# Delta robot case packer cell

**Who and why**
- Small food packers who still fill trays and low cases by hand.
- We build to order. Each customer brings their own packets, packet infeed and guard doors.
- A delta robot takes packets from an infeed behind the case line and sets them into cases that a conveyor carries through the cell.

**Work**
- 50 packets a minute, up to 1 kg each, over moves of up to 600 mm.
- Payload 5 kg, gripper included.
- Turn a packet up to 90° either way.
- Reach packet centres within an 800 mm circle, and packet tops down to 700 mm above the floor behind the case line.
- Packets have flat, sealed tops at least 120 mm square. Their heights vary by ±5 mm.
- Cases are 210 to 300 mm wide, 350 to 450 mm long and up to 10 kg full. Case wall and packet height together reach 140 mm.
- Full case out and next case in within 3 s. Cases arrive 50 mm apart.

**Must fit**
- Case line at 795 mm above the floor.
- Tool flange ISO 9409-1-31.5-4-M5, for customers' own grippers.
- Supply 400 V three-phase, 8 kW at most; air at 6 bar through a DN 7.2 coupling.
- Room 2.3 m along the case line, 1.7 m deep, 2.5 m high.
- Mass up to 750 kg.

**Place and rules**
- Indoor packing hall with splashes: IP54.
- ISO 10218; stop functions to PL d of ISO 13849-1.
- After a collision, the customer's fitter has the robot working again in 30 minutes with hand tools.

**Business**
- 50 cells a year.
- Build cost: €35,000 a cell.

---

## What 50 packets a minute asks

A packet every 1.2 s leaves 0.5 s for each 600 mm move and 0.2 s to grip and release. That takes 4 × 0.6 / 0.5² = 9.6 m/s² and peaks at 2.4 m/s. With the full payload, the platform and a share of rods and shaft, about 6.5 kg moves: 62 N sideways and 64 N down.

Two rarer cases matter as much: an arm that runs into its end stop at full speed, and a gripper that hits a case.

## Two lines under one robot

The case line runs through the front half of the frame and the customer's infeed through the rear half. The robot's axis stands over the case line's rear edge, so the work circle covers both.

| Choice | Taken | Alternative | Why it loses |
|---|---|---|---|
| Motor that turns the packet | In the base, with a telescopic shaft | On the platform | Motor and gearbox weigh 2.2 kg of the 5 kg payload, and their cables would flex at every stroke |
| Frame posts | 100 x 5 steel tube | 60 x 4 tube | Without braces it sways at about 3.5 Hz, near twice the 1.7 strokes a second, against 9 Hz |
| Forearm joints | Open ball sockets held by springs | Closed rod ends | Sideways reach needs asin(400 / 940) = 25°, and they can't let go in a collision |
| Case conveyor | Driven rollers | Belt | Clamp, stop and photo-eye could not work through it, and would stand in the robot's space |

The sway is a first estimate. Four posts, pinned at the feet and held square at the roof, give 12EI/L³ = 765 N/mm over 2,100 mm. With 250 kg at the roof that is 9 Hz. Eight knee braces and the rails raise it.

## Arms and shoulder drives

Upper arms are 400 mm long and forearms 940 mm. With the platform 400 mm off centre and the cup 700 mm above the floor, the farthest arm hangs 58° down, of 96.5° available.

In the middle of the circle, the worst shoulder needs 62 × 2/3 × 0.40 / 0.594 = 28 N m for the acceleration and 64 × 0.40 / 3 = 9 N m for the weight: 37 N m, plus its own inertia. A 4.8 N m servo behind a 31:1 reducer gives about 135 N m rated and 400 N m peak. It could turn the arm at 3,000 / 31 rpm = 580°/s; the move needs at most 2.4 / 0.40 = 6 rad/s, or 344°/s. The drives are limited to 135 N m and 450°/s, so that the buffers can stop an arm.

If the limit on torque failed, the elbow would see 1,000 N at the motor's peak. The 55 x 2.5 aluminium arm tube then carries 1,000 × 268 / 5,180 = 52 MPa where the hub's spigot ends, against about 240 MPa at yield.

The crash sets the reducer's size. An arm stopped by its buffer from the motor's full speed puts an estimated 750 N m on the teeth, against 800 N m allowed in an emergency. That is too close for an estimate: the peak at the limited speed, with the drive still pushing, has to be worked out from the buffer's force curve before release. The hub's spigot reaches 132 mm from the axis, so it backs the tube where the buffer strikes, at 114 mm.

Forearms are 14 x 10 carbon tube of 98 g. Steel of that section would weigh 495 g.

## Turning and gripping

Turning all the payload that the gripper leaves, 4.4 kg and 300 mm square, through 90° in 0.5 s takes 0.066 × 25 = 1.7 N m. The drive is limited to 7 N m to spare the shaft. The shaft leans up to 29° and grows by 259 mm within the required circle; it can lean 37° and grow 348 mm in use.

The cup pulls 4,071 mm² × 0.06 MPa = 244 N. It draws the packet onto a silicone facing, so the packet can't swing. The lip gives 5 mm and a sprung plunger 12 mm.

## Moving and holding cases

Rollers stand 101.6 mm apart, so three always carry a 350 mm case. That pitch is eight links of 08B chain, and closed loops of 30 links pass the drive from roller to roller without tensioners. The gearmotor drives two rollers near the middle, so the longest row is 11 rollers instead of 20. Its 10 N m pulls 400 N at the roller; five full cases need about 25 N, and the rest is for chain friction. Cases move at 0.236 m/s.

A 16 mm air cylinder clamps with 201 mm² × 0.6 MPa = 121 N.

## Pieces without expensive tools

The cost aim and 50 cells a year rule out moulds and castings. Only the three motor hoods justify a forming tool, at 150 a year.

| Pieces | Material | Process | What it asks of the shape |
|---|---|---|---|
| Posts, beams, braces | S235 tube | Sawn, drilled, welded, painted | Roof pads are drilled and reamed after welding |
| Base plate | 6061-T6, 40 mm | Plasma cut, routed | Pockets with round corners |
| Brackets, arm hubs, platform | 6061-T6 | Milled | Bearing seats in one set-up |
| Joint yokes | 7075-T6 | Milled, broached | Ears reamed in line |
| Ball studs | Stainless 420 | Turned, hardened, ground | Relief behind the thread |
| Socket liners | Acetal | Turned | Barb that snaps in |
| Motor hoods | ABS, 3 mm | Vacuum formed | 3° draft, bonded rim |
| Top cover | PA12 | Laser sintered | No tool |
| Channels, guards, trays | S235, 1.5 and 3 mm | Laser cut, folded, coated | Inner bend radius of one thickness |
| Clamp plate, stop blade, entry guide | Stainless 304, 3 mm | Laser cut, folded | No paint for cases to wear off |
| Cabinet | DC01, 2 mm | Laser cut, folded, welded | Reliefs welded shut |

Motors, reducers, rollers, chains, cylinders, valves and controls are catalogue parts.

## Cables that stay still

Power and signal trunks rise inside the rear right post and run along the rear roof beam to two sockets on the robot's cover. Four plugged hand holes let a fitter draw them in. Only the 6 mm vacuum hose moves with the robot.

## Building and servicing

1. Weld and paint the frame, then fit the conveyor.
2. Build the head aside, with its four drives. Hoist it under the roof, locate it with two dowels and fix it with three M16 bolts.
3. Hang the shaft and platform, seat the forearms on their balls and hook on the springs.
4. Fit gripper, cabinet and cables.

Forearms come off by unhooking springs. Worn socket liners push out through a window.

## Check against the brief

| Target | Verdict |
|---|---|
| 50 packets a minute | To be tested; 37 of 135 N m and 344 of 450°/s by the sums above, to which the inertia of arm and rotor and the circle's edge have still to be added |
| 5 kg payload | To be tested at the circle's edge |
| Turn 90° | Met: 180° either way |
| 800 mm circle, 700 mm high | Met: 900 mm, down to 700 mm; lower still, to 660 mm, away from the frame's rear rail |
| Packet heights ±5 mm | Met: 17 mm of give, so ±8 mm |
| Case width and length | Met: 190 to 330 mm wide; three rollers under the shortest |
| Wall and packet 140 mm | Met: 155 mm at the lowest place, on the axis |
| Case change in 3 s | To be tested; 500 / 236 = 2.1 s plus cylinder strokes |
| Line height, flange, voltage, air | Met: 770 + 25 = 795 mm; four M5 on 31.5 mm; 400 V; 6 bar through a DN 7.2 plug |
| Room | Met with the cabinet door shut: 2,030 x 1,520 x 2,254 mm; the open door needs about 1 m more behind, beyond the 1.7 m. The buyer has still to be asked for it; otherwise the cabinet must stand elsewhere, as even half a door needs 0.5 m and only 0.18 m is left |
| 750 kg | Met by estimate: 640 kg; to be weighed |
| 8 kW | Met: the rated outputs add up to 5.3 kW, or 6.6 kW drawn at 80% efficiency |
| IP54 | To be tested; the hoods are only splash covers, open at their brackets, over sealed motors |
| ISO 10218, PL d | Missed until something catches the platform after a crash; the rest is to be assessed; the safety relay is rated PL e |
| Working again in 30 minutes | To be tested |
| €35,000 | Not costed, and to be priced before release; served by mild steel tube and sheet, catalogue drives and a single forming tool |

I accept the first and last of these weak spots. The second has to be cured first, and the third stays open until its energies are confirmed and the gap is tested:

- The cell packs only trays and low cases, because the shaft near the axis, and the shoulders further out, limit the lift.
- Near the axis, the controller alone keeps the shaft off its end pads. In a crash there the forearms leave their balls, and platform and payload could drop on someone teaching with the guard doors open. The need to protect that person is missed. A wire rope between each pair of forearms, from elbow to platform, must catch them. Its slack, so that the forearms can still let go, and its strength, against the fall and the drives' pull, have to be worked out.
- The upper buffers absorb 112 J. At the motor's full speed an arm would bring an estimated 105 J and stop about 0.4° short of a roof beam; a drive that still pushed with its peak torque through the buffer's 18 mm stroke would add 400 × 0.018 / 0.114 = 63 J, which is too much. As a broken arm throws pieces, the drives' safely limited speed holds the shoulders to 450°/s in automatic too, and their torque is limited to 135 N m. That leaves about 105 × (450 / 580)² = 63 J, plus 135 × 0.018 / 0.114 = 21 J from the drive; the gap to the beam is to be tested. The lower buffers meet the hub's heel 72 mm from the axis, where the drive adds 135 × 0.018 / 0.072 = 34 J: 97 J in all. If the confirmed energy is higher than 112 J, the speed limit must come down.
- In a 300 mm case, the farthest 120 mm packet sits 444 mm from the axis, of 450 mm.

The model that follows doesn't have the wire ropes yet. They hold up its release.

design.py (build123d, millimetres) builds the pieces and their assembly, and ends with product, the parts list, where each made piece names the folder of its shop programs. Its other words: bodies: what moves as one, the first standing still; joins: how the copies of a body hold; joints: a tree, each at 0 in the pose drawn; stops: copies that meet at the end of a range; loops: pins that close a linkage; couples: gears, screws, belts and cables; springs: their two ends; cables: drawn only; order: each copy with the way it comes from, and how far; show: about six seconds of the product at work; yearly: how many are made in a year; spec: the ratings, loads, sizes and flows of such a product; drives: what moves each axis; tools: tool points with their payload; unit: two parts of one bought reducer or screw. Part 1 of 6:

FILE: design.py
"""Delta robot case packer cell: a four-axis delta robot in a welded frame, over a roller conveyor for cases."""

import math
from bisect import bisect
from collections import namedtuple
from functools import cache
from itertools import accumulate

from build123d import *


X, Y, Z = Vector(1, 0, 0), Vector(0, 1, 0), Vector(0, 0, 1)
SIDES = (-1, 1)
UP = (Align.CENTER, Align.CENTER, Align.MIN)
DOWN = (Align.CENTER, Align.CENTER, Align.MAX)
PITCH = {3: 0.5, 4: 0.7, 5: 0.8, 6: 1, 8: 1.25, 10: 1.5, 12: 1.75, 16: 2, 20: 2.5}
CLEAR = {3: 3.4, 4: 4.5, 5: 5.5, 6: 6.6, 8: 9, 10: 11, 12: 13.5, 16: 17.5}
G_EIGHTH, G_QUARTER = (9.73, 0.907), (13.16, 1.337)  # G1/8 and G1/4: major diameter, pitch
EASE = 0.05  # play of a spigot in its bore
GLUE = 0.1  # room for glue, on the diameter
TUBE_GLUE = 0.4  # the same in a drawn tube, whose bore is within 0.2
GRIP = 0.03  # a hole that must hold its dowel is reamed so much under size
SLIT = 1.5  # of a clamp
EDGE_BREAK = 0.3  # brushed onto the cut edges of sheet that is too large to tumble
WASHER, WIDE_WASHER, THICK_WASHER = 1.6, 2, 4  # thickness: ISO 7089 M6 and M8; ISO 7093 M8 and ISO 7094 M6; DIN 6340 M8
CLINCH = {4: (5.4, 7.9, 2), 5: (6.4, 8.7, 2), 6: (8.7, 11, 4)}  # self-clinching nuts: hole, body, height
RIVET_NUT, RIVET_FLANGE = 11, 1.5  # M8: its hole, and how high its flange stands

# ---- Frame
LENGTH, WIDTH = 1450, 1250
HEIGHT = 2200
TUBE, TUBE_WALL, TUBE_CORNER = 100, 5, 7.5
POST_X, POST_Y = (LENGTH - TUBE) / 2, (WIDTH - TUBE) / 2
LONG_BEAM, SIDE_BEAM = LENGTH - 2 * TUBE, WIDTH - 2 * TUBE
POST_FOOT, FOOT_PLATE, FOOT_THREAD = 100, 20, 20
CAP = 5
POST = HEIGHT - CAP - POST_FOOT
ROOF = HEIGHT - TUBE
ROOF_Z, LONG_RAIL_Z, SIDE_RAIL_Z, LONG_SILL_Z, SIDE_SILL_Z = HEIGHT - TUBE / 2, 850, 1135, 370, 270
BRACE, BRACE_TUBE, BRACE_WALL, BRACE_CORNER, BRACE_LEAN = 480, 60, 4, 6, 32
HINGE_HOLE_X, HINGE_HOLE_Z, HINGE_HOLE_PITCH = 17, (1097, 1897), 30  # for the hinges of guard doors
PANEL_HOLE_Z = {"front left": (608, 1737), "rear left": (1264, 1546), "rear right": (1264, 1650, 2030)}
MOUNT_R, MOUNT_AZ = 240, -60  # three M16 at 120 degrees
PAD_LONG, PAD_WIDE, PAD, PAD_EDGE = 180, 160, 30, 30
PAD_TURNS, MOUNT_DOWEL, MOUNT_DOWEL_AT = (0, 0, -90), 10, 30  # a dowel stands so far along its pad from the bolt
CATCH_PLATE, CATCH_AT = (30, 85), (648, -150)  # under the right roof beam, for a guard door's catch
CROSS_X = MOUNT_R / 2 + PAD_LONG - PAD_EDGE - TUBE / 2
TIE_Y = -(PAD_LONG - PAD_EDGE - TUBE / 2)
ROOF_TIE = CROSS_X - TUBE / 2 + LONG_BEAM / 2

# ---- Linkage. An arm's coordinates: x outward, y along the shoulder axis; its drive lies toward -y.
SHOULDER_R, SHOULDER_Z = 140, 1950
ARM, ARM_DROP = 400, 38
FOREARM, ROD_GAP = 940, 100
WRIST_R = 60
ELBOW_R, ELBOW_Z = SHOULDER_R + ARM, SHOULDER_Z - ARM_DROP
WRIST_Z = ELBOW_Z - math.sqrt(FOREARM**2 - (ELBOW_R - WRIST_R) ** 2)
SHOULDER_RANGE = (-32, 96.5)
ARM_RATIO, TURN_RATIO = 31, 10

# ---- Arm drive. A drive's coordinates: x outward, y up, z along the shoulder axis toward the motor. All
OUTPUT_FACE, BRACKET_FRONT, BRACKET_BACK, REDUCER_BACK, MOTOR_FACE = 46, 50, 75, 145, 185
OUTPUT_D, OUTPUT_PILOT, OUTPUT_PCD = 80, 40, 63  # ISO 9409-1-63-7-M6
REDUCER_PILOT, REDUCER_FLANGE_D, REDUCER_FLANGE, REDUCER_PCD = 110, 145, 8, 135
ADAPTER, ADAPTER_CORNER, ADAPTER_PILOT, ADAPTER_BORE, ADAPTER_PCD, ADAPTER_FLOOR = 110, 8, 66, 56, 80, 20
ADAPTER_RING, RING_CORD, RING_GROOVE, RING_DEPTH = 93, 2, 2.8, 1.5
CLAMP_Z, CLAMP_X, PLUG_THREAD = 167, 14.5, 12
Servo = namedtuple("Servo", "flange plate pilot pcd screw shaft reach stator brake encoder")
ARM_SERVO = Servo(100, 12, 95, 115, 8, 19, 45, 120, 35, 25)
TURN_SERVO = Servo(60, 8, 50, 70, 4, 14, 25, 72, 0, 24)
SERVO_PILOT = 3
BRACKET_HALF, BRACKET_LOW, BRACKET_TOP, BRACKET_EAR, BRACKET_ROUND = 73, -108, 100, 42, 90  # its round corner clears the leaning shaft
BRACKET_SCREW_X, BRACKET_DOWEL_X = (-55, 10), (-38, -7)
BUFFER_FACE, BUFFER_BARREL, BUFFER_BORE, BUFFER_LONG, BUFFER_FLOOR = 30, 31, 18, 38, 5
BUFFER_FOOT, BUFFER_FLATS, BUFFER_FLAT, BUFFER_STUD, BUFFER_RELIEF = 34, 30, 12, 20, (9.4, 4)
BUFFER_ALONG, BUFFER_GAP = 114, (0.5, 1)  # the upper buffer's place along the arm; in degrees past each end of the range
BUFFER_UP, BUFFER_DOWN = BUFFER_GAP[0] - SHOULDER_RANGE[0], SHOULDER_RANGE[1] + BUFFER_GAP[1]
WEDGE_WIDE, WEDGE_SEAT, WEDGE_WEB, WEDGE_SCREW_Y, WEDGE_SCREW_Z, WEDGE_SINK, WEDGE_TOP = 72, (-40, 16), 9, 105, 25, 15, 130  # the upper buffer's block
HEEL_LEVER, HEEL_DROP, HEEL_TIP = 72, 7, 18  # the hub's heel meets the lower buffer so far inside the axis, and so far under it
ZERO_PIN, ZERO_R, ZERO_AZ = 6, 66, -67.5  # a pin through the hub's heel into the bracket holds an arm at its zero

# ---- Base and covers
BASE_Z, BASE = ROOF - PAD - 40, 40
BASE_TOP = BASE_Z + BASE
LOBE_HALF, LOBE_END, SLOT_R = 102, 440, 164
BASE_CORNER, BASE_LAND, BASE_POCKET, BASE_RIB = 10.5, 26, 24, (175, 240)
BASE_EDGE = 0.5  # the chamfer round both faces
CABLE_HOLE, CABLE_AT = 26, (76, -96)
DOME_LONG, DOME_WALL, DOME_LEDGE, DOME_LIP, DOME_NOTCH = LOBE_END - BRACKET_BACK, 3, 9, 15, 148
DOME_DEEP, DOME_FULLNESS = (282, 200), (2.7, 5.5)  # at the nose and at the open end
DOME_INNER_FULLNESS = (DOME_FULLNESS[0], 2.5)  # the side toward the shaft is rounder, so that this can lean past it
DOME_START, DOME_NOSE, DOME_DRAFT = DOME_WALL + GLUE, DOME_LONG - LOBE_HALF, 3
DOME_RIM, DOME_TAB, INSERT_D = 6, (-25, 58), 6
DOME_BOSSES = [(323, side * 60) for side in SIDES]  # clear of the roof pads on every lobe
LIP_SCREW_X, LIP_SCREW_Z, LIP = (26, 48), BRACKET_BACK - 9, 4
GASKET, GASKET_GAP = 2, 1.4
DOME_TOP = BASE_Z - GASKET_GAP
COVER_R, COVER_FLANGE_R, COVER_HIGH, COVER_WALL, COVER_SCREW_R = 140, 152, 27, 3, 146
COVER_SEAL, GROMMET, GROMMET_SUNK = 5, 9, 7
LEAD_WAYS = {"power": (7, 1, 7), "brake": (0, -6, 4), "encoder": (-6, 2, 5)}  # x, y and diameter in a cable hole
HOOD_Y, HOOD_HIGH, HOOD_CORNER, HOOD_LAND = (-45, 124), 105, 10, 9  # it stands behind the roof tie
LID, LID_BOSS, LID_INSERT = 6, 7, 5
TURRET_WIDE, TURRET_Y, TURRET_HIGH, TURRET_CORNER = 80, (-38, 72), 72, 18  # the lid's cap over the fourth motor
SOCKET_Z, POWER_X, SIGNAL_X, POWER_THREAD, SIGNAL_THREAD = 75, 32, -32, 32, 25
BASE_EARTH = (-5, 56)
BOARD_X, BOARD_LONG, BOARD_WIDE, BOARD, BOARD_LIFT, BOARD_EDGE = 87, 44, 76, 1.6, 5, 4
BOARD_PLUGS = {"brake 1": -25, "button": -15, "brake 3": -5, "trunk": 10, "brake 2": 25}  # along its inner edge
BATTERY_AT, BATTERY_EARS = (-92, 60), 25

# ---- Upper arm
ARM_TUBE, ARM_WALL, ARM_BORE = 55, 2.5, 40
HUB_D, HUB_OPEN, HUB_FLOOR, HUB_POCKET, HUB_SHOULDER, HUB_HALF, HUB_SPIGOT, HUB_PILOT = 88, -30, 14, 76, 48, 32, 84, 5  # the spigot backs the tube under the buffer
CAP_D, CAP_START, CAP_TAB, CAP_END, CAP_SPIGOT, TAB_HALF, TAB_LOW = 60, ARM - 32, ARM - 12, ARM + 12, 36, 14, -50
HUB_DOWEL, HUB_DOWEL_LONG, HUB_DOWEL_SHANK, HUB_DOWEL_LAND = 6, 16, 9, 1.5  # a diamond pin, pressed into the hub; its head slides into the reducer's H7 hole
CAP_FLOOR = 5
TUBE_SCREW = 12  # from each end of the tube
BALL, BALL_NECK, STUD_COLLAR, STUD_FLATS, STUD_SEAT, STUD_THREAD = 16, 8, 13, 11, 14, 14
STUD_FLAT, NECK_BLEND, RELIEF, RELIEF_D = 3.5, 1.6, 2.5, 6.4  # the relief behind an M8 thread
BAR_HALF = ROD_GAP / 2 - STUD_SEAT
CROSSPIECE_D = 16

# ---- Forearm
ROD_D, ROD_BORE, ROD_OFFSET = 14, 10, 3
SOCKET_R, SOCKET_NECK, SOCKET_SHANK, SOCKET_SPIGOT, SOCKET_WINDOW = 12, 5.5, 52, 20, 12
LINER_D, LINER, LINER_BARB, BARB_SPAN = 19, 6, 0.3, (2, 4)
SPRING_AT, SPRING_Y, SPRING_D, SPRING_WIRE = 42, 13.5, 11, 1.4  # light springs, as their pull bends the rods
PIVOT_PIN, PIVOT_LONG, BUSH_D, BUSH_GROOVE = 4, 36, 9.5, 7
SPOT_FACE, BUSH_SEAT = 10, 3.5  # the pin's hole starts on these faces, and the bushes stop on them

# ---- Platform and tool
PLATFORM, PLATFORM_BAR, PLATFORM_WEB, PLATFORM_HUB, HUB_REACH = 14, 16, 18, 44, 17
SPINDLE_D, BEARING_D, BEARING = 15, 35, 11  # 7202 B, back to back
FLANGE_D, FLANGE, FLANGE_DROP, FLANGE_PILOT, FLANGE_PCD = 40, 8, 27, 20, 31.5  # ISO 9409-1-31.5-4-M5
STEM_D, STEM, STEM_FLANGE = 22, 122, 6
PLUNGER_D, PLUNGER_SEAT, PLUNGER_LONG, PLUNGER_STROKE = 16, 14, 70, 12  # it gives way to a high packet
STEM_BUSH_D, STEM_BUSH, STEM_PIN, STEM_PIN_Z = 18, 20, 5, 60  # the pin's height over the block
STEM_SPRING_D, STEM_SPRING_WIRE, STEM_SPRING = 15, 1.6, 42
BLOCK, BLOCK_HIGH, BLOCK_PORT = 50, 32, 10
PIN_PLATE, PIN_PLATE_THICK, PIN_SQUARE, PIN_D, PIN_LONG, PLATE_SCREW = 92, 3, 80, 6, 29, 16
CUP_HOLDER_D, CUP_NECK, CUP_HOLDER = 42, 19, 33
CUP_D, CUP_SEAT, CUP_WALL, CUP_STROKE, FACING = 76, 32, 2, 5, 2  # the lip stands its stroke under the facing
CUP_HIGH = 2 * PIN_PLATE_THICK + PIN_LONG + FACING + CUP_STROKE
BLOCK_Z = WRIST_Z - FLANGE_DROP - STEM - BLOCK_HIGH

# ---- Rotation drive
DRIVE_HUB_D, DRIVE_HUB, DRIVE_HUB_GAP, GEAR_SHAFT, GEAR_REACH, KEY, KEY_LONG = 36, 40, 2, 14, 35, 5, 16
HUB_SCREW_X, HUB_SCREW_Z, HUB_SCREW_SEAT, CROSS_SLIT_Z, SAW_D, SAW_AT = -12.5, 30, 5, 18, 40, (-22.5, 31.5)
DIAL_D, DIAL, DIAL_PIN, DIAL_PIN_R = 62, 6, 5, 26  # a pin through the hub's flange into the base holds the rotation at its zero
GEAR_D, GEAR_LONG, GEAR_PILOT, GEAR_PCD = 60, 84, 40, 52
GEAR_POCKET, GEAR_FLOOR = 64, 10  # the gearbox stands in a pocket of the base
GEAR_Z, DRIVE_HUB_Z = BASE_Z + GEAR_FLOOR, BASE_Z - DRIVE_HUB_GAP - DRIVE_HUB

# ---- Telescopic shaft
SHAFT_YAW = 45
TOOL_YAW = SHAFT_YAW + 90
YOKE_OUT, YOKE_IN, YOKE_EAR, YOKE_WIDE, YOKE_ROOM, YOKE_CROWN, YOKE = 20, 15, 6, 18, 22, 30, 33
YOKE_SHOULDER, YOKE_FILLET, YOKE_BOSS, YOKE_WASHER = 10, 5, 17.5, 2
HEXAGON, HEXAGON_LONG, HEXAGON_PRESS = 10, 9, 0.02
CROSS_PIN, CROSS_BAR, CROSS_HALF, YOKE_BUSH, BUSH_COLLAR = 5, 9, 14.2, 7, 0.75
CROSS_SHOULDER, CROSS_SEAT, CROSS_THREAD, CROSS_THREAD_LONG = 10, 4, 4, 8  # ISO 7379
CROSS_EYE = 6
UPPER_CROSS_Z = DRIVE_HUB_Z - YOKE
LOWER_CROSS_Z = WRIST_Z + HUB_REACH + YOKE
GUIDE_D, GUIDE_BORE, GUIDE_GAP, GUIDE_LONG = 12, 8, 40, 650
CENTRE_D, CENTRE_BORE, CENTRE_LONG, PLUG_COLLAR, PLUG_SPIGOT = 16, 12, 491, 7, 24
HOLDER_WIDE, HOLDER_HUB, UPPER_HOLDER, LOWER_HOLDER, SLIDER, HOLDER_SOCKET = 20, 26, 20, 18, 24, 18
PINCH_LONG, PINCH_WIDE, PINCH_HIGH, PINCH_SCREW_X = 68, 18, 12, 29.5  # the lower holder's flange, which clamps both rods
END_PAD, END_PAD_BORE = 5, 18  # one on each face of the lower holder; the lower yoke's boss enters the bore, and its crown lands on the pad
BUSH_RING, BUSH_RING_WIDE = 0.4, 3  # the ring that holds a sliding bush in its groove
UPPER_HOLDER_Z = UPPER_CROSS_Z - YOKE - UPPER_HOLDER
LOWER_HOLDER_Z = UPPER_HOLDER_Z + HOLDER_SOCKET - GUIDE_LONG
CENTRE_Z = LOWER_CROSS_Z + YOKE + PLUG_COLLAR
SLIDER_Z = CENTRE_Z + CENTRE_LONG - SLIDER

# ---- Conveyor
CONVEYOR, CONVEYOR_X, CONVEYOR_Y, ROLLER_Z = 2030, 15, -240, 770
CHANNEL_GAP, CHANNEL_HIGH, CHANNEL_FLANGE, SHEET = 494, 80, 33, 3
CHANNEL_LOW, CHANNEL_TOP = ROLLER_Z - CHANNEL_HIGH / 2, ROLLER_Z + CHANNEL_HIGH / 2
NEAR_Y, FAR_Y = CONVEYOR_Y - CHANNEL_GAP / 2, CONVEYOR_Y + CHANNEL_GAP / 2
FLANGE_HOLE = 17  # from a channel's inner face
ROLLERS, ROLLER_PITCH, ROLLER_D, AXLE = 20, 101.6, 50, 12
ROLLER_X = [CONVEYOR_X + ROLLER_PITCH * (k - (ROLLERS - 1) / 2) for k in range(ROLLERS)]
SPROCKET_TEETH, SPROCKET_R, SPROCKET, CHAIN_ROWS, DRIVEN = 14, 31, 7, (12, 34), 8  # 08B
GUARD_SHEET, GUARD_REACH, GUARD_DROP, GUARD_NOTCH = 1.5, 50, 64, 28
GUARD_SCREW_X = (-965, -322, 322, 965)
TRAY_FRONT, TRAY_HIGH, TRAY_END, TRAY_PLAY = 28, 34, 5, 1  # its end wall stands so far inside the chain case
TRAY_SCREW_X = {-1: (-966, -746, -560, -280), 1: (320, 516, 776, 996)}
ENTRY_X, ENTRY_LONG, ENTRY_ANGLE, ENTRY_HIGH, ENTRY_LEAD, ENTRY_SCREW_X = 50, 530, 12, 30, 8, (-420, 10)
LEG, LEG_WALL, LEG_CORNER, LEG_IN, LEG_PLATE = 40, 3, 4.5, 7, 5
LEG_PLATE_LONG, LEG_PLATE_WIDE, LEG_SCREW, LEG_FLOAT = 100, 60, 38, 3  # the screws float so far, as the weldment may
LEG_FOOT = SIDE_SILL_Z + TUBE / 2
LEG_LONG = CHANNEL_LOW - LEG_PLATE - LEG_FOOT
LEG_Y = CHANNEL_GAP / 2 - LEG_IN
CROSS_TIE, LONG_TIE, CROSS_TIE_Z, LONG_TIE_Z = 2 * LEG_Y - LEG, 2 * POST_X - LEG, 465, 410
DRIVE_PLATE_X, DRIVE_PLATE_LOW, DRIVE_PLATE_SIDE, DRIVE_PLATE_SCREW_X = (-235, 280), 495, 25, (-139, 168)
DRIVE_PLATE_Y, REAR_PLATE_Y = NEAR_Y - CHANNEL_FLANGE, FAR_Y + CHANNEL_FLANGE
GEARMOTOR_X, GEARMOTOR_Z, GEARMOTOR_HOLES, GEARMOTOR_SHAFT = -145, 568, 73.5, 15  # where a chain of 56 links is taut
SLOT_X, SLOT_Z, SLOT_LONG, MOTOR_POST_Z = 52, 538, 52, 530
MOTOR_POST, MOTOR_POST_D, MOTOR_POST_FOOT, MOTOR_PLATE = 83.5, 20, 32, 6
SHROUD_X, SHROUD_Z, SHROUD_DEEP, SHROUD_WINDOW = (-80, 132), (-61, 158), 82, 86  # from the gearmotor's axis
SHROUD_SET = 4  # it is pushed up to the trays once the chain is taut
RAIL_X, RAIL_Z, RAIL_D = (108, 250), 637, 20
RAIL = REAR_PLATE_Y - DRIVE_PLATE_Y - 2 * SHEET
REAR_PLATE_X, REAR_PLATE_LOW, REAR_PLATE_SCREW_X, VALVE_X = (60, 300), 605, (85, 275), (144, 214)
CLAMP_Y, CLAMP_RANGE, CLAMP_RAM_X, CLAMP_RAM_Z, CLAMP_RAM_HOLES = -220, (-140, 20), 16, 600, 40
CARRIAGE_X, CARRIAGE_Z, CARRIAGE, BUSHING_D, BUSHING_PCD = (68, 340), (606, 678), 20, 32, 43
RAM_ARM, RAM_ARM_SHEET, RAM_ARM_Z, RAM_ARM_SCREW_Z = 120, 5, (586, 674), (622, 662)  # the piston pushes so far behind the carriage's front
CLAMP_POST_X = [x + ROLLER_PITCH / 2 for x in ROLLER_X[10:13]]
CLAMP_POST_D, CLAMP_STUD, JAW, JAW_TOP, JAW_LOW, JAW_REACH = 16, 15, 312, 862, 798, 20
CLAMP_POST = JAW_TOP - SHEET - CARRIAGE_Z[1]
STOP_X, STOP_Y, STOP_FLOOR, STOP_STROKE = ROLLER_X[13] + ROLLER_PITCH / 2, -120, 653, 40
STOP_BRACKET, STOP_SHEET, STOP_RAM, STOP_RAM_HIGH, STOP_HOLES = 80, 5, (36, 70), 84, 50
EYE_Y, EYE_THREAD, CONVEYOR_EARTH_X = -175, 18, ROLLER_X[15] + ROLLER_PITCH / 2
BLADE, BLADE_ROOT, BLADE_FOOT, BLADE_HIGH = 220, 76, 36, 52

# ---- Cabinet
CABINET_X, CABINET_Z, CABINET_DEEP, CABINET_SHEET, CABINET_LIP = (-300, 700), (115, 715), 243, 2, 32
CABINET_Y = WIDTH / 2
CABINET_BOLTS = [(-230, LONG_SILL_Z), (260, LONG_SILL_Z), (648, 200), (648, 630)]
PANEL_LIFT, PANEL, PANEL_MARGIN = 10, 4, 35
PANEL_Y = CABINET_Y + CABINET_SHEET + PANEL_LIFT + PANEL
PANEL_STUDS, BOLT_WAY = [(x, z) for x in (-230, 590) for z in (170, 662)], 26  # the cabinet's bolts pass through the panel
VENT_Y, VENT_Z, VENT, VENT_LAND = 110, 565, 68, 6
DOOR_VENT, FAN_AT, OUTLET_AT, FAN_DEEP = 177, (-60, 270), (480, 560), 90
COVER_GAP, DOOR_LIP, DOOR_PLAY, SEAL_STRIP, SEAL_EDGE = 7, 30, 3, (10, 10), 20  # the strip's width and free height
HINGE_D, HINGE_LONG, HINGE_OUT, HINGE_LEAF, HINGE_Z, DOOR_SWING = 12, 40, 7, 3, (230, 570), 120
HINGE_SCREWS, WALL_LEAF, DOOR_LEAF = (10, 30), 22, 17  # along a leaf; from the axis to each leaf's screws
LATCH_IN, LATCH_Z, LATCH_CAM, LATCH_SQUARE = 50, (250, 580), (32, 22, 4), 8  # the cam's reach, width and thickness
STOP_BUTTON_AT, RESET_AT, ISOLATOR_AT, INLET_AT, OPERATOR = (-230, 745), (-170, 745), (195, 620), (190, 200), 22
PANEL_EARTH, BODY_EARTH, COVER_EARTH, FRAME_EARTH = (450, 180), (600, 760), (-215, 450), (540, 340)
AIR_UNIT_AT, AIR_UNIT_EARS = (90, 290), 50
RESISTOR_AT, RESISTOR_EARS, CABINET_GLANDS = (85, 585), 97, {"station": (190, 270), "resistor": (120, 395)}
SOCKETS_AT = {"Guard socket": (190, 320, 16), "Infeed socket": (190, 370, 16), "Network socket": (190, 420, 16), "Pendant socket": (190, 490, 25)}
STATION_Y, STATION_EARS, STATION_BUTTONS = -350, 138, {"stop": -82, "start": -38, "halt": -6, "mode": 40, "release": 86}  # outside the left side rail
STOP_BOX_X, STOP_BOX_EARS = ROLLER_X[18] + ROLLER_PITCH / 2, 31  # behind the far channel
CONTROLS = {  # width, height, depth, places (x, z)
    "Arm servo drive": (70, 170, 170, [(390, 530), (480, 530), (570, 530)]),
    "Rotation servo drive": (45, 170, 150, [(310, 530)]),
    "Conveyor inverter": (68, 128, 120, [(210, 530)]),
    "Motion controller": (130, 100, 90, [(70, 530)]),
    "Safety relay": (45, 100, 115, [(-50, 530)]),
    "Power supply": (60, 125, 115, [(-140, 530)]),
    "Breaker": (54, 90, 75, [(-170, 270)]),
    "Mains filter": (60, 160, 90, [(-80, 270)]),
    "Contactor": (45, 80, 90, [(10, 270), (80, 270)]),
    "Branch breaker": (54, 90, 75, [(150, 270), (215, 270)]),
    "Terminal strip": (340, 50, 50, [(435, 270)]),
}
CONTROL_TAB = 12

# ---- Cable ways: from the cabinet into the rear right post, up inside it, and along inside the rear roof beam
BOX_X, BOX_Z, BOX_EARS = 662, 385, 48
EJECTOR_X, EJECTOR_EARS, EJECTOR_PORT = -200, 45, 15
WAY, CABLE_BUSH = 25, 24
HAND_HOLE, HAND_HOLE_X, HAND_HOLE_Z = 70, (EJECTOR_X, 0, 560), 610  # behind the roof beam and in the post, wherever the cables turn
CABINET_WAYS = {"power": (647, 450), "signal": (679, 450), "conveyor": (BOX_X, BOX_Z)}  # x, z
ROOF_WAYS = {"power": (558, 2130), "signal": (598, 2130), "ejector": (578, 2160)}  # y, z
ROOF_GLANDS = {  # x, z, thread
    "power": (POWER_X, BASE_TOP + SOCKET_Z, 25),
    "signal": (SIGNAL_X, BASE_TOP + SOCKET_Z, 20),
    "lead": (EJECTOR_X + EJECTOR_PORT, ROOF_Z + 10, 12),
    "air": (EJECTOR_X - EJECTOR_PORT, ROOF_Z + 10, 12),
}
AIR_GLAND_Y, AIR_GLAND_Z, GLAND_PITCH = 600, 520, 1.5


# ---------------------------------------------------------------- Features
Bore = namedtuple("Bore", "at along d depth kind pitch through")


def drilled(at, along, d, depth, through=True):
    return Bore(Vector(at), along, d, depth, "drill", 0, through)


def reamed(at, along, d, depth, through=False):
    return Bore(Vector(at), along, d, depth, "ream", 0, through)


def tapped(at, along, d, depth, through=False, pitch=None):
    return Bore(Vector(at), along, d, depth, "tap", pitch or PITCH[d], through)


def cut_holes(holes):
    """Takes a table of holes out of the part in work. A blind thread has three pitches of core hole under it."""
    for kind in dict.fromkeys(h[2:] for h in holes):
        d, depth, _, pitch, through = kind
        with Locations(*(Plane(h.at, z_dir=h.along) for h in holes if h[2:] == kind)):
            Cylinder(d / 2, depth, align=UP, mode=Mode.SUBTRACT)
            if pitch and not through:
                Cylinder(round(d - pitch, 1) / 2, depth + 3 * pitch, align=UP, mode=Mode.SUBTRACT)


def drill_points(holes):
    """The cones that the drill leaves under blind dowel holes."""
    for hole in (h for h in holes if h.kind == "ream" and not h.through):
        with Locations(Plane(hole.at + hole.along * hole.depth, z_dir=hole.along)):
            Cone(hole.d / 2 - 0.1, 0, 0.29 * hole.d, align=UP, mode=Mode.SUBTRACT)


def break_edges(thick, size):
    """Chamfers both sides of every cut in the sheet in work; with no size it stays as the laser leaves it."""
    if size:
        cuts = [face for face in faces() if 2 * face.area < thick * sum(edge.length for edge in face.edges())]
        borders = [edge for face in cuts for edge in face.edges()]
        chamfer([edge for edge in borders if borders.count(edge) == 1], size)


def polar(r, angle):
    return r * math.cos(math.radians(angle)), r * math.sin(math.radians(angle))


def ring(pcd, count, start=0):
    return [polar(pcd / 2, start + 360 * k / count) for k in range(count)]


def outline(corners):
    """A face within corners (x, y); a third number rounds that corner."""
    with BuildSketch(mode=Mode.PRIVATE) as face:
        with BuildLine():
            Polyline(*(c[:2] for c in corners), close=True)
        make_face()
        for x, y, r in (c for c in corners if len(c) > 2):
            fillet(face.vertices().sort_by_distance((x, y, 0))[0], r)
    return face.sketch


def strip(path, thick):
    """The section of folded sheet along a centre line with square turns; the inner radius is one thickness."""
    ways = [(Vector(b) - Vector(a)).normalized() for a, b in zip(path, path[1:])]
    edges = {1: [], -1: []}
    for point, before, after in zip(path, [None, *ways], [*ways, None]):
        shift = sum((Z.cross(way) for way in (before, after) if way is not None), Vector()) * (thick / 2)
        turn = None if before is None or after is None else before.cross(after).Z
        for side, edge in edges.items():
            corner = Vector(point) + shift * side
            edge.append((corner.X, corner.Y) if turn is None else (corner.X, corner.Y, thick if turn * side > 0 else 2 * thick))
    return outline(edges[-1] + edges[1][::-1])


def spun(outside, inside=()):
    """The half section of a round piece about Z. Both lists rise, as (r, z); a third number makes an arc up to that point."""
    inside = list(inside) or [(0, outside[0][1]), (0, outside[-1][1])]
    with BuildSketch(Plane.XZ, mode=Mode.PRIVATE) as half:
        with BuildLine():
            for points in (outside, inside, [outside[0], inside[0]], [outside[-1], inside[-1][:2]]):
                for a, b in zip(points, points[1:]):
                    if len(b) > 2:
                        RadiusArc(a[:2], b[:2], -b[2])
                    elif math.dist(a[:2], b) > 1e-6:
                        Line(a[:2], b)
        make_face()
    return half.sketch


def stepped(start, *steps):
    """A profile of plain diameters: each step is (diameter, the z that it reaches)."""
    ends = [start, *(z for _, z in steps)]
    return [(d / 2, z) for (d, _), low, high in zip(steps, ends, ends[1:]) for z in (low, high)]


def chamfered(profile, size=0.5):
    """The same profile with a chamfer at each end; a negative size opens a bore."""
    (r0, z0), (r1, z1) = profile[0], profile[-1]
    return [(r0 - size, z0), (r0, z0 + abs(size)), *profile[1:-1], (r1, z1 - abs(size)), (r1 - size, z1)]


def hexagon(flats, z=0):
    with BuildSketch(Plane.XY.offset(z), mode=Mode.PRIVATE) as face:
        RegularPolygon(flats / 2, 6, major_radius=False)
    return face.sketch


def box_section(size, wall, corner):
    with BuildSketch(mode=Mode.PRIVATE) as face:
        RectangleRounded(size, size, corner)
        RectangleRounded(size - 2 * wall, size - 2 * wall, corner - wall, mode=Mode.SUBTRACT)
    return face.sketch


def octagon(flats, z=0):
    with BuildSketch(Plane.XY.offset(z), mode=Mode.PRIVATE) as face:
        RegularPolygon(flats / 2, 8, major_radius=False, rotation=22.5)
    return face.sketch


def block(x, y, z, mode=Mode.ADD):
    """A box between pairs of coordinates."""
    with Locations((min(x), min(y), min(z))):
        Box(*(max(v) - min(v) for v in (x, y, z)), align=Align.MIN, mode=mode)


def peg(at, along, d, length, mode=Mode.ADD):
    with Locations(Plane(at, z_dir=along)):
        Cylinder(d / 2, length, align=UP, mode=mode)


def about(middle, size):
    return middle - size / 2, middle + size / 2


def dome_curve(share, inset=0, side=1):
    """Half the outline across a dome, from keel to rim: a superellipse that leans in by the draft. The share runs from 0 at the nose to 1 at the open end."""
    run, lean = DOME_NOSE - DOME_START, math.tan(math.radians(DOME_DRAFT))
    depth, fullness = (nose + (end - nose) * share**2 for nose, end in (DOME_DEEP, DOME_FULLNESS if side > 0 else DOME_INNER_FULLNESS))
    slope = 2 * share * (DOME_DEEP[0] - DOME_DEEP[1]) / run
    round_about = [[v ** (2 / fullness) for v in (math.sin(k * math.pi / 800), math.sin((400 - k) * math.pi / 800))] for k in range(401)]
    fine = [Vector(DOME_NOSE - share * run, side * (LOBE_HALF - lean * depth * down) * out, -depth * down) for out, down in round_about]
    lengths = [0, *accumulate((b - a).length for a, b in zip(fine, fine[1:]))]
    points, ways = [], []
    for k in range(17):
        i = min(bisect(lengths, along := lengths[-1] * k / 16), 400)
        step = (fine[i] - fine[i - 1]).normalized()
        ways.append(step if k else Y * side)
        inward = X.cross(ways[-1]) * side if k < 16 else -Y * side
        points.append(fine[i] - step * (lengths[i] - along) + inward * (inset * math.hypot(1, slope * inward.Z)))
    return Edge.make_spline(points, [way * (lengths[-1] / 16) for way in (ways[0], ways[-1])], parameters=list(range(17)), scale=False)


def dome_section(share, sides=SIDES):
    """The wall's section, or that of one side."""
    halves = [(dome_curve(share, 0, side), dome_curve(share, DOME_WALL, side)) for side in sides]
    edges = [edge for outer, inner in halves for edge in (outer, Edge.make_line(outer @ 1, inner @ 1), inner)]
    return Face(Wire(edges + ([] if len(sides) == 2 else [Edge.make_line(edges[2] @ 0, edges[0] @ 0)])))


def rim_band(outer, inner, z=0):
    """The band that follows a dome's rim between two half widths; it is open at the bracket."""
    with BuildSketch(Plane.XY.offset(z), mode=Mode.PRIVATE) as band:
        for half, mode in ((outer, Mode.ADD), (inner, Mode.SUBTRACT)):
            with Locations((DOME_NOSE, 0)):
                Rectangle(DOME_NOSE - DOME_WALL, 2 * half, align=(Align.MAX, Align.CENTER), mode=mode)
                Circle(half, mode=mode)
    return band.sketch


# ---------------------------------------------------------------- Frame
def post_hole(face, across, z, d=6, kind=tapped, **more):
    """A hole through one wall of a post; z is its height above the floor."""
    return kind(face * (TUBE / 2) + (Y if face.X else X) * across + Z * (z - POST_FOOT), -face, d, TUBE_WALL + 1, True, **more)


def clinch_hole(at, along, thread):
    """For a self-clinching nut, through sheet of 3 mm or less."""
    return drilled(at, along, CLINCH[thread][0], SHEET)


def hinge_holes(side):
    return [post_hole(-Y, -side * HINGE_HOLE_X, z + k * HINGE_HOLE_PITCH) for z in HINGE_HOLE_Z for k in (-1, 0, 1)]


FRONT_LEFT_HOLES = hinge_holes(-1) + [post_hole(X, -10, z) for z in PANEL_HOLE_Z["front left"]]
FRONT_RIGHT_HOLES = hinge_holes(1)
REAR_LEFT_HOLES = [post_hole(-Y, 12, z) for z in PANEL_HOLE_Z["rear left"]]
REAR_RIGHT_HOLES = [
    *(post_hole(-Y, 30, z) for z in PANEL_HOLE_Z["rear right"]),
    *(post_hole(-Y, BOX_X - POST_X, BOX_Z + side * BOX_EARS, 4) for side in SIDES),
    *(post_hole(Y, x - POST_X, z, WAY, drilled) for x, z in CABINET_WAYS.values()),
    *(post_hole(-X, y - POST_Y, z, CABLE_BUSH, drilled) for y, z in ROOF_WAYS.values()),
    post_hole(-Y, BOX_X - POST_X, BOX_Z, CABLE_BUSH, drilled),
    post_hole(-X, AIR_GLAND_Y - POST_Y, AIR_GLAND_Z, 12, pitch=GLAND_PITCH),
    *(post_hole(Y, x - POST_X, z, RIVET_NUT, drilled) for x, z in CABINET_BOLTS[2:]),
]
CABINET_BEAM_HOLES = [
    *(drilled((TUBE / 2, 0, x + LONG_BEAM / 2), -X, RIVET_NUT, TUBE_WALL + 1) for x, _ in CABINET_BOLTS[:2]),
    tapped((-TUBE / 2, FRAME_EARTH[1] - LONG_SILL_Z, FRAME_EARTH[0] + LONG_BEAM / 2), X, 4, TUBE_WALL + 1, True),
]
CABLE_BEAM_HOLES = [tapped((-TUBE / 2, z - ROOF_Z, x + LONG_BEAM / 2), X, d, TUBE_WALL + 1, True, GLAND_PITCH) for x, z, d in ROOF_GLANDS.values()]
ROOF_TIE_HOLES = [tapped((TUBE / 2, 0, EJECTOR_X + side * EJECTOR_EARS + LONG_BEAM / 2), -X, 4, TUBE_WALL + 1, True) for side in SIDES]
STATION_RAIL_HOLES = [tapped((-TUBE / 2, 0, y + SIDE_BEAM / 2), X, 4, TUBE_WALL + 1, True) for y in about(STATION_Y, 2 * STATION_EARS)]
BEAM_HAND_HOLES = [drilled((TUBE / 2, 0, x + LONG_BEAM / 2), -X, HAND_HOLE, TUBE_WALL + 1) for x in HAND_HOLE_X]
POST_HAND_HOLES = [post_hole(-X, 0, HAND_HOLE_Z, HAND_HOLE, drilled)]


def frame_tube(length, holes=()):
    with BuildPart() as tube:
        extrude(box_section(TUBE, TUBE_WALL, TUBE_CORNER), length)
        cut_holes(holes)
    return tube.part


@cache
def make_front_left_post():
    return frame_tube(POST, FRONT_LEFT_HOLES)


@cache
def make_front_right_post():
    return frame_tube(POST, FRONT_RIGHT_HOLES)


@cache
def make_rear_left_post():
    return frame_tube(POST, REAR_LEFT_HOLES)


@cache
def make_rear_right_post():
    return frame_tube(POST, REAR_RIGHT_HOLES + POST_HAND_HOLES)


@cache
def make_long_beam():
    return frame_tube(LONG_BEAM)


@cache
def make_cabinet_beam():
    return frame_tube(LONG_BEAM, CABINET_BEAM_HOLES)


@cache
def make_cable_beam():
    return frame_tube(LONG_BEAM, CABLE_BEAM_HOLES + BEAM_HAND_HOLES)


@cache
def make_side_beam():
    return frame_tube(SIDE_BEAM)


@cache
def make_station_rail():
    return frame_tube(SIDE_BEAM, STATION_RAIL_HOLES)


@cache
def make_roof_tie():
    return frame_tube(ROOF_TIE, ROOF_TIE_HOLES)


@cache
def make_knee_brace():
    """Along Z, from the post's face to the roof beam's underside."""
    with BuildPart() as brace:
        extrude(box_section(BRACE_TUBE, BRACE_WALL, BRACE_CORNER), BRACE + BRACE_TUBE, both=True)
        across, along = polar(1, BRACE_LEAN)
        split(bisect_by=Plane((0, 0, 0), z_dir=(across, 0, along)))
        split(bisect_by=Plane((0, 0, BRACE), z_dir=(along, 0, -across)))
    return brace.part


@cache
def make_post_cap():
    with BuildPart() as cap:
        with BuildSketch():
            RectangleRounded(TUBE, TUBE, TUBE_CORNER)
        extrude(amount=CAP)
    return cap.part


@cache
def make_catch_plate():
    with BuildPart() as plate:
        with BuildSketch():
            RectangleRounded(*CATCH_PLATE, 2)
        extrude(amount=CAP)
    return plate.part


FOOT_PLATE_HOLES = [tapped((0, 0, FOOT_PLATE), -Z, FOOT_THREAD, FOOT_PLATE, True)]


@cache
def make_foot_plate():
    with BuildPart() as plate:
        with BuildSketch():
            RectangleRounded(TUBE + 20, TUBE + 20, 10)
        extrude(amount=FOOT_PLATE)
        cut_holes(FOOT_PLATE_HOLES)
    return plate.part


ROOF_PAD_HOLES = [drilled((0, 0, PAD), -Z, CLEAR[16], PAD), reamed((MOUNT_DOWEL_AT, 0, PAD), -Z, MOUNT_DOWEL + EASE, PAD, True)]


@cache
def make_roof_pad():
    with BuildPart() as pad:
        with BuildSketch(), Locations((PAD_LONG / 2 - PAD_EDGE, 0)):
            RectangleRounded(PAD_LONG, PAD_WIDE, 8)
        extrude(amount=PAD)
        cut_holes(ROOF_PAD_HOLES)
    return pad.part


def stand_tube(length):
    with BuildPart() as tube:
        extrude(box_section(LEG, LEG_WALL, LEG_CORNER), length)
    return tube.part


@cache
def make_conveyor_leg():
    return stand_tube(LEG_LONG)


@cache
def make_cross_tie():
    return stand_tube(CROSS_TIE)


@cache
def make_long_tie():
    return stand_tube(LONG_TIE)


LEG_PLATE_HOLES = [drilled((side * LEG_SCREW, LEG_IN + FLANGE_HOLE, LEG_PLATE), -Z, 6 + 2 * LEG_FLOAT, LEG_PLATE) for side in SIDES]


@cache
def make_leg_plate():
    with BuildPart() as plate:
        with BuildSketch(), Locations((0, (LEG_PLATE_WIDE - LEG) / 2)):
            RectangleRounded(LEG_PLATE_LONG, LEG_PLATE_WIDE, 4)
        extrude(amount=LEG_PLATE)
        cut_holes(LEG_PLATE_HOLES)
    return plate.part


# ---------------------------------------------------------------- Base
def thrice(points):
    """Points of one arm's sector, repeated for all three."""
    return [(*tuple(Vector(p[:2]).rotate(Axis.Z, 120 * k))[:2], *p[2:]) for k in range(3) for p in points]


def under_dome(x, y):
    return SHOULDER_R + y, -BRACKET_BACK - x


BRACKET_MID = (BRACKET_FRONT + BRACKET_BACK) / 2
BRACKET_SEAT = SHOULDER_Z + BRACKET_TOP - BASE_Z
BASE_SEAT = (SHOULDER_R, -BRACKET_MID, 2 * BRACKET_HALF + 14, BRACKET_BACK - BRACKET_FRONT + 0.6, 6.5)  # x, y, width, length, corner
BASE_POCKETS = [(SHOULDER_R, -(near + far) / 2, 2 * (LOBE_HALF - BASE_LAND), far - near, corner) for near, far, corner in ((BRACKET_BACK + 10, BASE_RIB[0], 36), (BASE_RIB[1], LOBE_END - BASE_LAND, LOBE_HALF - BASE_LAND - 1))]
BOARD_HOLES = [(a * (BOARD_LONG / 2 - BOARD_EDGE), b * (BOARD_WIDE / 2 - BOARD_EDGE)) for a in SIDES for b in SIDES]
BASE_MOUNTS = thrice([polar(MOUNT_R, MOUNT_AZ)])
BASE_DOWELS = [(x + dx, y + dy) for (x, y), turn in zip(BASE_MOUNTS[::2], PAD_TURNS[::2]) for dx, dy in [polar(MOUNT_DOWEL_AT, turn)]]
BASE_EYES = thrice([(SHOULDER_R, BASE_LAND / 2 - LOBE_END)])  # for the eye bolts by which the head is hoisted through the roof
BASE_BRACKET_SCREWS = thrice([(SHOULDER_R + x, -BRACKET_MID) for x in BRACKET_SCREW_X])
BASE_BRACKET_DOWELS = thrice([(SHOULDER_R + x, -BRACKET_MID) for x in BRACKET_DOWEL_X])
BASE_DOME_SCREWS = thrice([under_dome(*p) for p in DOME_BOSSES])
BASE_BUFFER_POSTS = thrice([(SHOULDER_R - HEEL_LEVER, 0)])
BASE_GEAR_SCREWS = [drilled((*p, 0), Z, CLEAR[5], GEAR_FLOOR) for p in ring(GEAR_PCD, 4)]
COVER_SCREWS = ring(2 * COVER_SCREW_R, 6)
BATTERY_SCREWS = [(BATTERY_AT[0], y) for y in about(BATTERY_AT[1], 2 * BATTERY_EARS)]
BASE_HOLES = [
    *(tapped((*p, BASE), -Z, 16, BASE, True) for p in BASE_MOUNTS),
    *(reamed((*p, BASE), -Z, MOUNT_DOWEL, 12) for p in BASE_DOWELS),
    *(tapped((*p, BASE), -Z, 10, 20) for p in BASE_EYES),
    *(drilled((*p, BASE), -Z, CLEAR[12], BASE) for p in BASE_BRACKET_SCREWS),
    *(reamed((*p, BRACKET_SEAT), Z, 8 + EASE * (k % 2), 13) for k, p in enumerate(BASE_BRACKET_DOWELS)),
    *(drilled((*p, BASE), -Z, CLEAR[5], BASE) for p in BASE_DOME_SCREWS),
    *BASE_GEAR_SCREWS,
    reamed((*polar(DIAL_PIN_R, TOOL_YAW), 0), Z, DIAL_PIN, GEAR_FLOOR, True),
    *(tapped((*p, 0), Z, 12, BUFFER_STUD + 3) for p in BASE_BUFFER_POSTS),
    *(tapped(Vector(SLOT_R, side * WEDGE_SCREW_Z, SHOULDER_Z + WEDGE_SCREW_Y - BASE_Z).rotate(Axis.Z, 120 * k), -X.rotate(Axis.Z, 120 * k), 8, 19) for k in range(3) for side in SIDES),
    *(tapped((*p, BASE), -Z, 4, 10) for p in [*COVER_SCREWS, BASE_EARTH]),
    *(tapped((*p, BASE), -Z, 3, 8) for p in [(BOARD_X + x, y) for x, y in BOARD_HOLES] + BATTERY_SCREWS),
]


@cache
def make_base_plate():
    inner, outer = SHOULDER_R - LOBE_HALF, SHOULDER_R + LOBE_HALF
    meets = (inner + SLOT_R / 2) / math.cos(math.radians(30))  # where a slot's edge meets the next lobe
    nose = LOBE_HALF - 0.5
    with BuildPart() as base:
        extrude(outline(thrice([(inner, -LOBE_END, nose), (outer, -LOBE_END, nose), (outer, -BRACKET_BACK, 2), (SLOT_R, -BRACKET_BACK, BASE_CORNER), (SLOT_R, meets, BASE_CORNER)])), BASE)
        chamfer(base.edges().filter_by(Plane.XY), BASE_EDGE)
        with BuildSketch():  # pockets over the drives, with a rib under each roof pad
            for x, y, wide, long, corner in BASE_POCKETS:
                with PolarLocations(0, 3), Locations((x, y)):
                    RectangleRounded(wide, long, corner)
        extrude(amount=BASE_POCKET, mode=Mode.SUBTRACT)
        with BuildSketch():  # the brackets' seats
            with PolarLocations(0, 3), Locations(BASE_SEAT[:2]):
                RectangleRounded(*BASE_SEAT[2:])
        extrude(amount=BRACKET_SEAT, mode=Mode.SUBTRACT)
        seat = [*stepped(0, (GEAR_PILOT, GEAR_FLOOR - 0.5)), (GEAR_PILOT / 2 + 0.5, GEAR_FLOOR), *stepped(GEAR_FLOOR, (GEAR_POCKET, BASE))]
        revolve(spun(seat), Axis.Z, mode=Mode.SUBTRACT)  # for the gearbox
        with Locations(*thrice([CABLE_AT])):
            Cylinder(CABLE_HOLE / 2, BASE, align=UP, mode=Mode.SUBTRACT)
        cut_holes(BASE_HOLES)
        drill_points(BASE_HOLES)
    return base.part


BRACKET_HOLES = [
    reamed((*polar(ZERO_R, ZERO_AZ), BRACKET_BACK), -Z, ZERO_PIN, BRACKET_BACK - BRACKET_FRONT, True),
    *(tapped((*p, BRACKET_BACK), -Z, 5, 14) for p in ring(REDUCER_PCD, 8)),
    *(tapped((x, BRACKET_TOP, BRACKET_MID), -Y, 12, 23) for x in BRACKET_SCREW_X),
    *(reamed((x, BRACKET_TOP, BRACKET_MID), -Y, 8, 12) for x in BRACKET_DOWEL_X),
    *(tapped((x, BRACKET_LOW, LIP_SCREW_Z), Y, 4, 10) for x in LIP_SCREW_X),
]


@cache
def make_drive_bracket():
    top = BASE_TOP - SHOULDER_Z
    with BuildPart() as bracket:
        shape = outline([(-BRACKET_HALF, BRACKET_LOW, BRACKET_ROUND), (BRACKET_HALF, BRACKET_LOW, 4), (BRACKET_HALF, top, 2), (BRACKET_EAR, top, 2), (BRACKET_EAR, BRACKET_TOP, 6.5), (-BRACKET_HALF, BRACKET_TOP, 2)])
        extrude(Plane.XY.offset(BRACKET_FRONT) * shape, BRACKET_BACK - BRACKET_FRONT, dir=Z)
        peg((0, 0, BRACKET_FRONT), Z, REDUCER_PILOT, BRACKET_BACK - BRACKET_FRONT, Mode.SUBTRACT)
        chamfer(bracket.edges().filter_by(GeomType.CIRCLE).sort_by(SortBy.LENGTH)[-2:].sort_by(Axis.Z)[-1], 0.5)
        cut_holes(BRACKET_HOLES)
        drill_points(BRACKET_HOLES)
    return bracket.part


BUFFER_POST = BASE_Z - SHOULDER_Z + HEEL_DROP - BUFFER_LONG
BUFFER_POST_OUTSIDE = chamfered(stepped(-BUFFER_STUD, (12, -BUFFER_RELIEF[1]), (BUFFER_RELIEF[0], 0), (BUFFER_FOOT, BUFFER_POST)), 1)
BUFFER_POST_HOLES = [tapped(Z * BUFFER_POST, -Z, 8, 14)]


@cache
def make_buffer_post():
    """It hangs under the base, and carries the lower buffer over the hub's heel."""
    with BuildPart() as post:
        revolve(spun(BUFFER_POST_OUTSIDE), Axis.Z)
        for side in SIDES:
            block((side * BUFFER_FLATS / 2, side * BUFFER_FOOT), about(0, BUFFER_FOOT), (BUFFER_POST - BUFFER_FLAT, BUFFER_POST), Mode.SUBTRACT)
        cut_holes(BUFFER_POST_HOLES)
    return post.part


def on_wedge(along):
    """A point of the upper buffer's seat, which lies parallel to the raised arm."""
    return Vector(BUFFER_ALONG + along, ARM_TUBE / 2 + BUFFER_LONG).rotate(Axis.Z, BUFFER_UP)


WEDGE_BACK = SLOT_R - SHOULDER_R
WEDGE_THREAD = [tapped(on_wedge(0), Y.rotate(Axis.Z, BUFFER_UP), 8, 20, True)]

WEDGE_HOLES = [drilled((WEDGE_BACK + WEDGE_WEB, WEDGE_SCREW_Y, side * WEDGE_SCREW_Z), -X, CLEAR[8], WEDGE_WEB) for side in SIDES]


@cache
def make_buffer_block():
    """In a drive's coordinates. It is screwed to the end of the base's slot, and holds the upper buffer square to the arm."""
    low, tip = map(on_wedge, WEDGE_SEAT)
    with BuildPart() as wedge:
        extrude(outline([(WEDGE_BACK, low.Y), (low.X, low.Y), (tip.X, tip.Y), (tip.X, WEDGE_TOP, 2), (WEDGE_BACK, WEDGE_TOP)]), WEDGE_WIDE / 2, both=True)
        for hole in WEDGE_HOLES:
            peg(hole.at, X, WEDGE_SINK, BUFFER_LONG, Mode.SUBTRACT)
        cut_holes(WEDGE_HOLES + WEDGE_THREAD)
    return wedge.part


ADAPTER_LONG = MOTOR_FACE - REDUCER_BACK
ADAPTER_HOLES = [
    *(drilled((*p, ADAPTER_LONG), -Z, CLEAR[6], ADAPTER_LONG) for p in ring(ADAPTER_PCD, 4, 45)),
    *(drilled((*p, ADAPTER_LONG), -Z, 11, ADAPTER_LONG - ADAPTER_FLOOR, False) for p in ring(ADAPTER_PCD, 4, 45)),
    *(tapped((*p, ADAPTER_LONG), -Z, ARM_SERVO.screw, 16) for p in ring(ARM_SERVO.pcd, 4, 45)),
    tapped((CLAMP_X, ADAPTER / 2, CLAMP_Z - REDUCER_BACK), -Y, PLUG_THREAD, 14),
    drilled((CLAMP_X, ADAPTER / 2, CLAMP_Z - REDUCER_BACK), -Y, 10.2, ADAPTER / 2 - 15),
]


@cache
def make_motor_adapter():
    with BuildPart() as adapter:
        with BuildSketch():
            RectangleRounded(ADAPTER, ADAPTER, ADAPTER_CORNER)
        extrude(amount=ADAPTER_LONG)
        bore = stepped(0, (ADAPTER_PILOT, SERVO_PILOT + 1), (ADAPTER_BORE, ADAPTER_LONG - SERVO_PILOT - 1), (ARM_SERVO.pilot, ADAPTER_LONG))
        revolve(spun(chamfered(bore, -0.5)), Axis.Z, mode=Mode.SUBTRACT)
        with BuildSketch():
            Circle((ADAPTER_RING + RING_CORD + RING_GROOVE) / 2)
            Circle((ADAPTER_RING + RING_CORD - RING_GROOVE) / 2, mode=Mode.SUBTRACT)
        extrude(amount=RING_DEPTH, mode=Mode.SUBTRACT)
        cut_holes(ADAPTER_HOLES)
    return adapter.part


@cache
def make_drive_dome():
    """X runs from the bracket to the nose; the rim lies at z = 0."""
    with BuildPart() as dome:
        loft([dome_section(k / 8) for k in range(9)])
        revolve(dome_section(0, [-1]), Axis((DOME_NOSE, 0, 0), Z), 180)
    return dome.part


@cache
def make_dome_end_wall():
    left, right = (dome_curve(1, side=side) for side in SIDES)
    with BuildPart() as wall:
        extrude(Pos(-DOME_START, 0, 0) * Face(Wire([left, right, Edge.make_line(left @ 1, right @ 1)])), DOME_WALL, dir=X)
        with BuildSketch(Plane.YZ), Locations((0, SHOULDER_Z - DOME_TOP + DOME_NOTCH / 2)):  # the reducer passes through
            SlotCenterToCenter(DOME_NOTCH, DOME_NOTCH, rotation=90)
        extrude(amount=DOME_WALL, mode=Mode.SUBTRACT)
    return wall.part


DOME_RIM_HALF = LOBE_HALF - DOME_WALL - 0.4
DOME_RIM_HOLES = [drilled((*p, 0), -Z, INSERT_D, DOME_RIM) for p in DOME_BOSSES]


@cache
def make_dome_rim():
    with BuildPart() as rim:
        with BuildSketch():
            add(rim_band(DOME_RIM_HALF, DOME_RIM_HALF - DOME_LEDGE))
            with Locations(*DOME_BOSSES):
                Circle(11)
        extrude(amount=-DOME_RIM)
        cut_holes(DOME_RIM_HOLES)
    return rim.part


@cache
def make_dome_tab():
    """It holds the dome's end wall to the underside of the bracket."""
    with BuildPart() as tab:
        extrude(outline([(0, DOME_TAB[0]), (0, DOME_TAB[1]), (-DOME_LIP, DOME_TAB[1], 3), (-DOME_LIP, DOME_TAB[0], 3)]), LIP, dir=Z)
        cut_holes([drilled((LIP_SCREW_Z - BRACKET_BACK, y, LIP), -Z, CLEAR[4], LIP) for y in LIP_SCREW_X])
    return tab.part


@cache
def make_dome_gasket():
    with BuildPart() as gasket:
        extrude(rim_band(LOBE_HALF - 1, LOBE_HALF - 1 - DOME_LEDGE), GASKET)
    return gasket.part


LID_SCREWS = [(side * x, y) for x, y in ((40, HOOD_Y[0] + LID_BOSS), (123, HOOD_Y[0] + LID_BOSS + 2), polar(COVER_R - LID_BOSS, 20), (58, HOOD_Y[1] - LID_BOSS)) for side in SIDES]


def hood_face(inset=0):
    """The cover's circle, cut off before and behind."""
    with BuildSketch(mode=Mode.PRIVATE) as face:
        Circle(COVER_R - inset)
        with Locations((0, sum(HOOD_Y) / 2)):
            Rectangle(3 * COVER_R, HOOD_Y[1] - HOOD_Y[0] - 2 * inset, mode=Mode.INTERSECT)
        fillet(vertices().filter_by(lambda v: abs(v.Y) > 1), HOOD_CORNER - inset)
    return face.sketch


def lid_land():
    """The band on which the lid seals, with a boss round each insert."""
    with BuildSketch(mode=Mode.PRIVATE) as land:
        add(hood_face())
        add(hood_face(HOOD_LAND), mode=Mode.SUBTRACT)
        with Locations(*LID_SCREWS):
            Circle(LID_BOSS - 1)
            Circle(LID_INSERT / 2, mode=Mode.SUBTRACT)
    return land.sketch


@cache
def make_top_cover():
    """It stays on the base with the sockets; board, battery and the fourth motor's plugs are reached through its lid."""
    with BuildPart() as cover:
        Cylinder(COVER_FLANGE_R, LIP, align=UP)
        for wall, mode in ((0, Mode.ADD), (COVER_WALL, Mode.SUBTRACT)):
            Cylinder(COVER_R - wall, COVER_HIGH - wall, align=UP, mode=mode)
            extrude(hood_face(wall), HOOD_HIGH, mode=mode)
        extrude(Plane.XY.offset(HOOD_HIGH) * lid_land(), LID + 1, dir=-Z)
        for boss in LID_SCREWS:
            peg((*boss, HOOD_HIGH - LID - 1), -Z, 2 * LID_INSERT, 2)
        Cylinder(COVER_R - COVER_WALL + COVER_SEAL + 0.5, GASKET_GAP, align=UP, mode=Mode.SUBTRACT)
        cut_holes([
            *(drilled((*p, LIP), -Z, CLEAR[4], LIP) for p in COVER_SCREWS),
            *(drilled((x, HOOD_Y[1], SOCKET_Z), -Y, d + 0.5, COVER_WALL) for x, d in ((POWER_X, POWER_THREAD), (SIGNAL_X, SIGNAL_THREAD))),
        ])
    return cover.part


@cache
def make_cover_gasket():
    with BuildPart() as gasket:
        with BuildSketch():
            Circle(COVER_R - COVER_WALL + COVER_SEAL)
            Circle(COVER_R - COVER_WALL, mode=Mode.SUBTRACT)
        extrude(amount=GASKET)
    return gasket.part


@cache
def make_lid_gasket():
    with BuildPart() as gasket:
        extrude(lid_land(), GASKET)
    return gasket.part


def turret_face(inset=0):
    with BuildSketch(mode=Mode.PRIVATE) as face, Locations((0, sum(TURRET_Y) / 2)):
        RectangleRounded(TURRET_WIDE - 2 * inset, TURRET_Y[1] - TURRET_Y[0] - 2 * inset, TURRET_CORNER - inset)
    return face.sketch


@cache
def make_motor_cap():
    with BuildPart() as cap:
        extrude(turret_face(), TURRET_HIGH)
        chamfer(cap.faces().sort_by(Axis.Z)[-1].edges(), 1)
        extrude(turret_face(COVER_WALL), TURRET_HIGH - COVER_WALL, mode=Mode.SUBTRACT)
    return cap.part


@cache
def make_cover_lid():
    with BuildPart() as lid:
        extrude(hood_face(), LID)
        extrude(turret_face(COVER_WALL), LID, mode=Mode.SUBTRACT)
        cut_holes([drilled((*p, LID), -Z, CLEAR[4], LID) for p in LID_SCREWS])
    return lid.part


@cache
def make_brake_board():
    with BuildPart() as board:
        with BuildSketch():
            Rectangle(BOARD_LONG, BOARD_WIDE)
            with Locations(*BOARD_HOLES):
                Circle(1.6, mode=Mode.SUBTRACT)
        extrude(amount=BOARD)
    return board.part


# ---------------------------------------------------------------- Upper arm, in a drive's coordinates
ARM_SPIGOT = ARM_TUBE - 2 * ARM_WALL - TUBE_GLUE
SPIGOT_WALL = (ARM_TUBE - ARM_BORE) / 2
OUTPUT_HOLES = ring(OUTPUT_PCD, 8)  # the first takes the dowel
HEEL_START, HEEL_REACH = -BUFFER_FACE / 2, HEEL_LEVER + BUFFER_FACE / 2 + 2
HUB_HOLES = [
    reamed((*OUTPUT_HOLES[0], OUTPUT_FACE), -Z, HUB_DOWEL - GRIP, HUB_DOWEL_SHANK),  # blind, so that the dowel stays in
    *(drilled((*p, OUTPUT_FACE), -Z, CLEAR[6], HUB_FLOOR) for p in OUTPUT_HOLES[1:]),
    reamed((*polar(ZERO_R, ZERO_AZ), OUTPUT_FACE), -Z, ZERO_PIN, HUB_FLOOR, True),
    drilled((*polar(ZERO_R, ZERO_AZ), HEEL_START), Z, ZERO_PIN + 2, OUTPUT_FACE - HUB_FLOOR - HEEL_START, False),
    tapped((HUB_SHOULDER + 2 * TUBE_SCREW, 0, -ARM_SPIGOT / 2), Z, 5, SPIGOT_WALL, True),
]
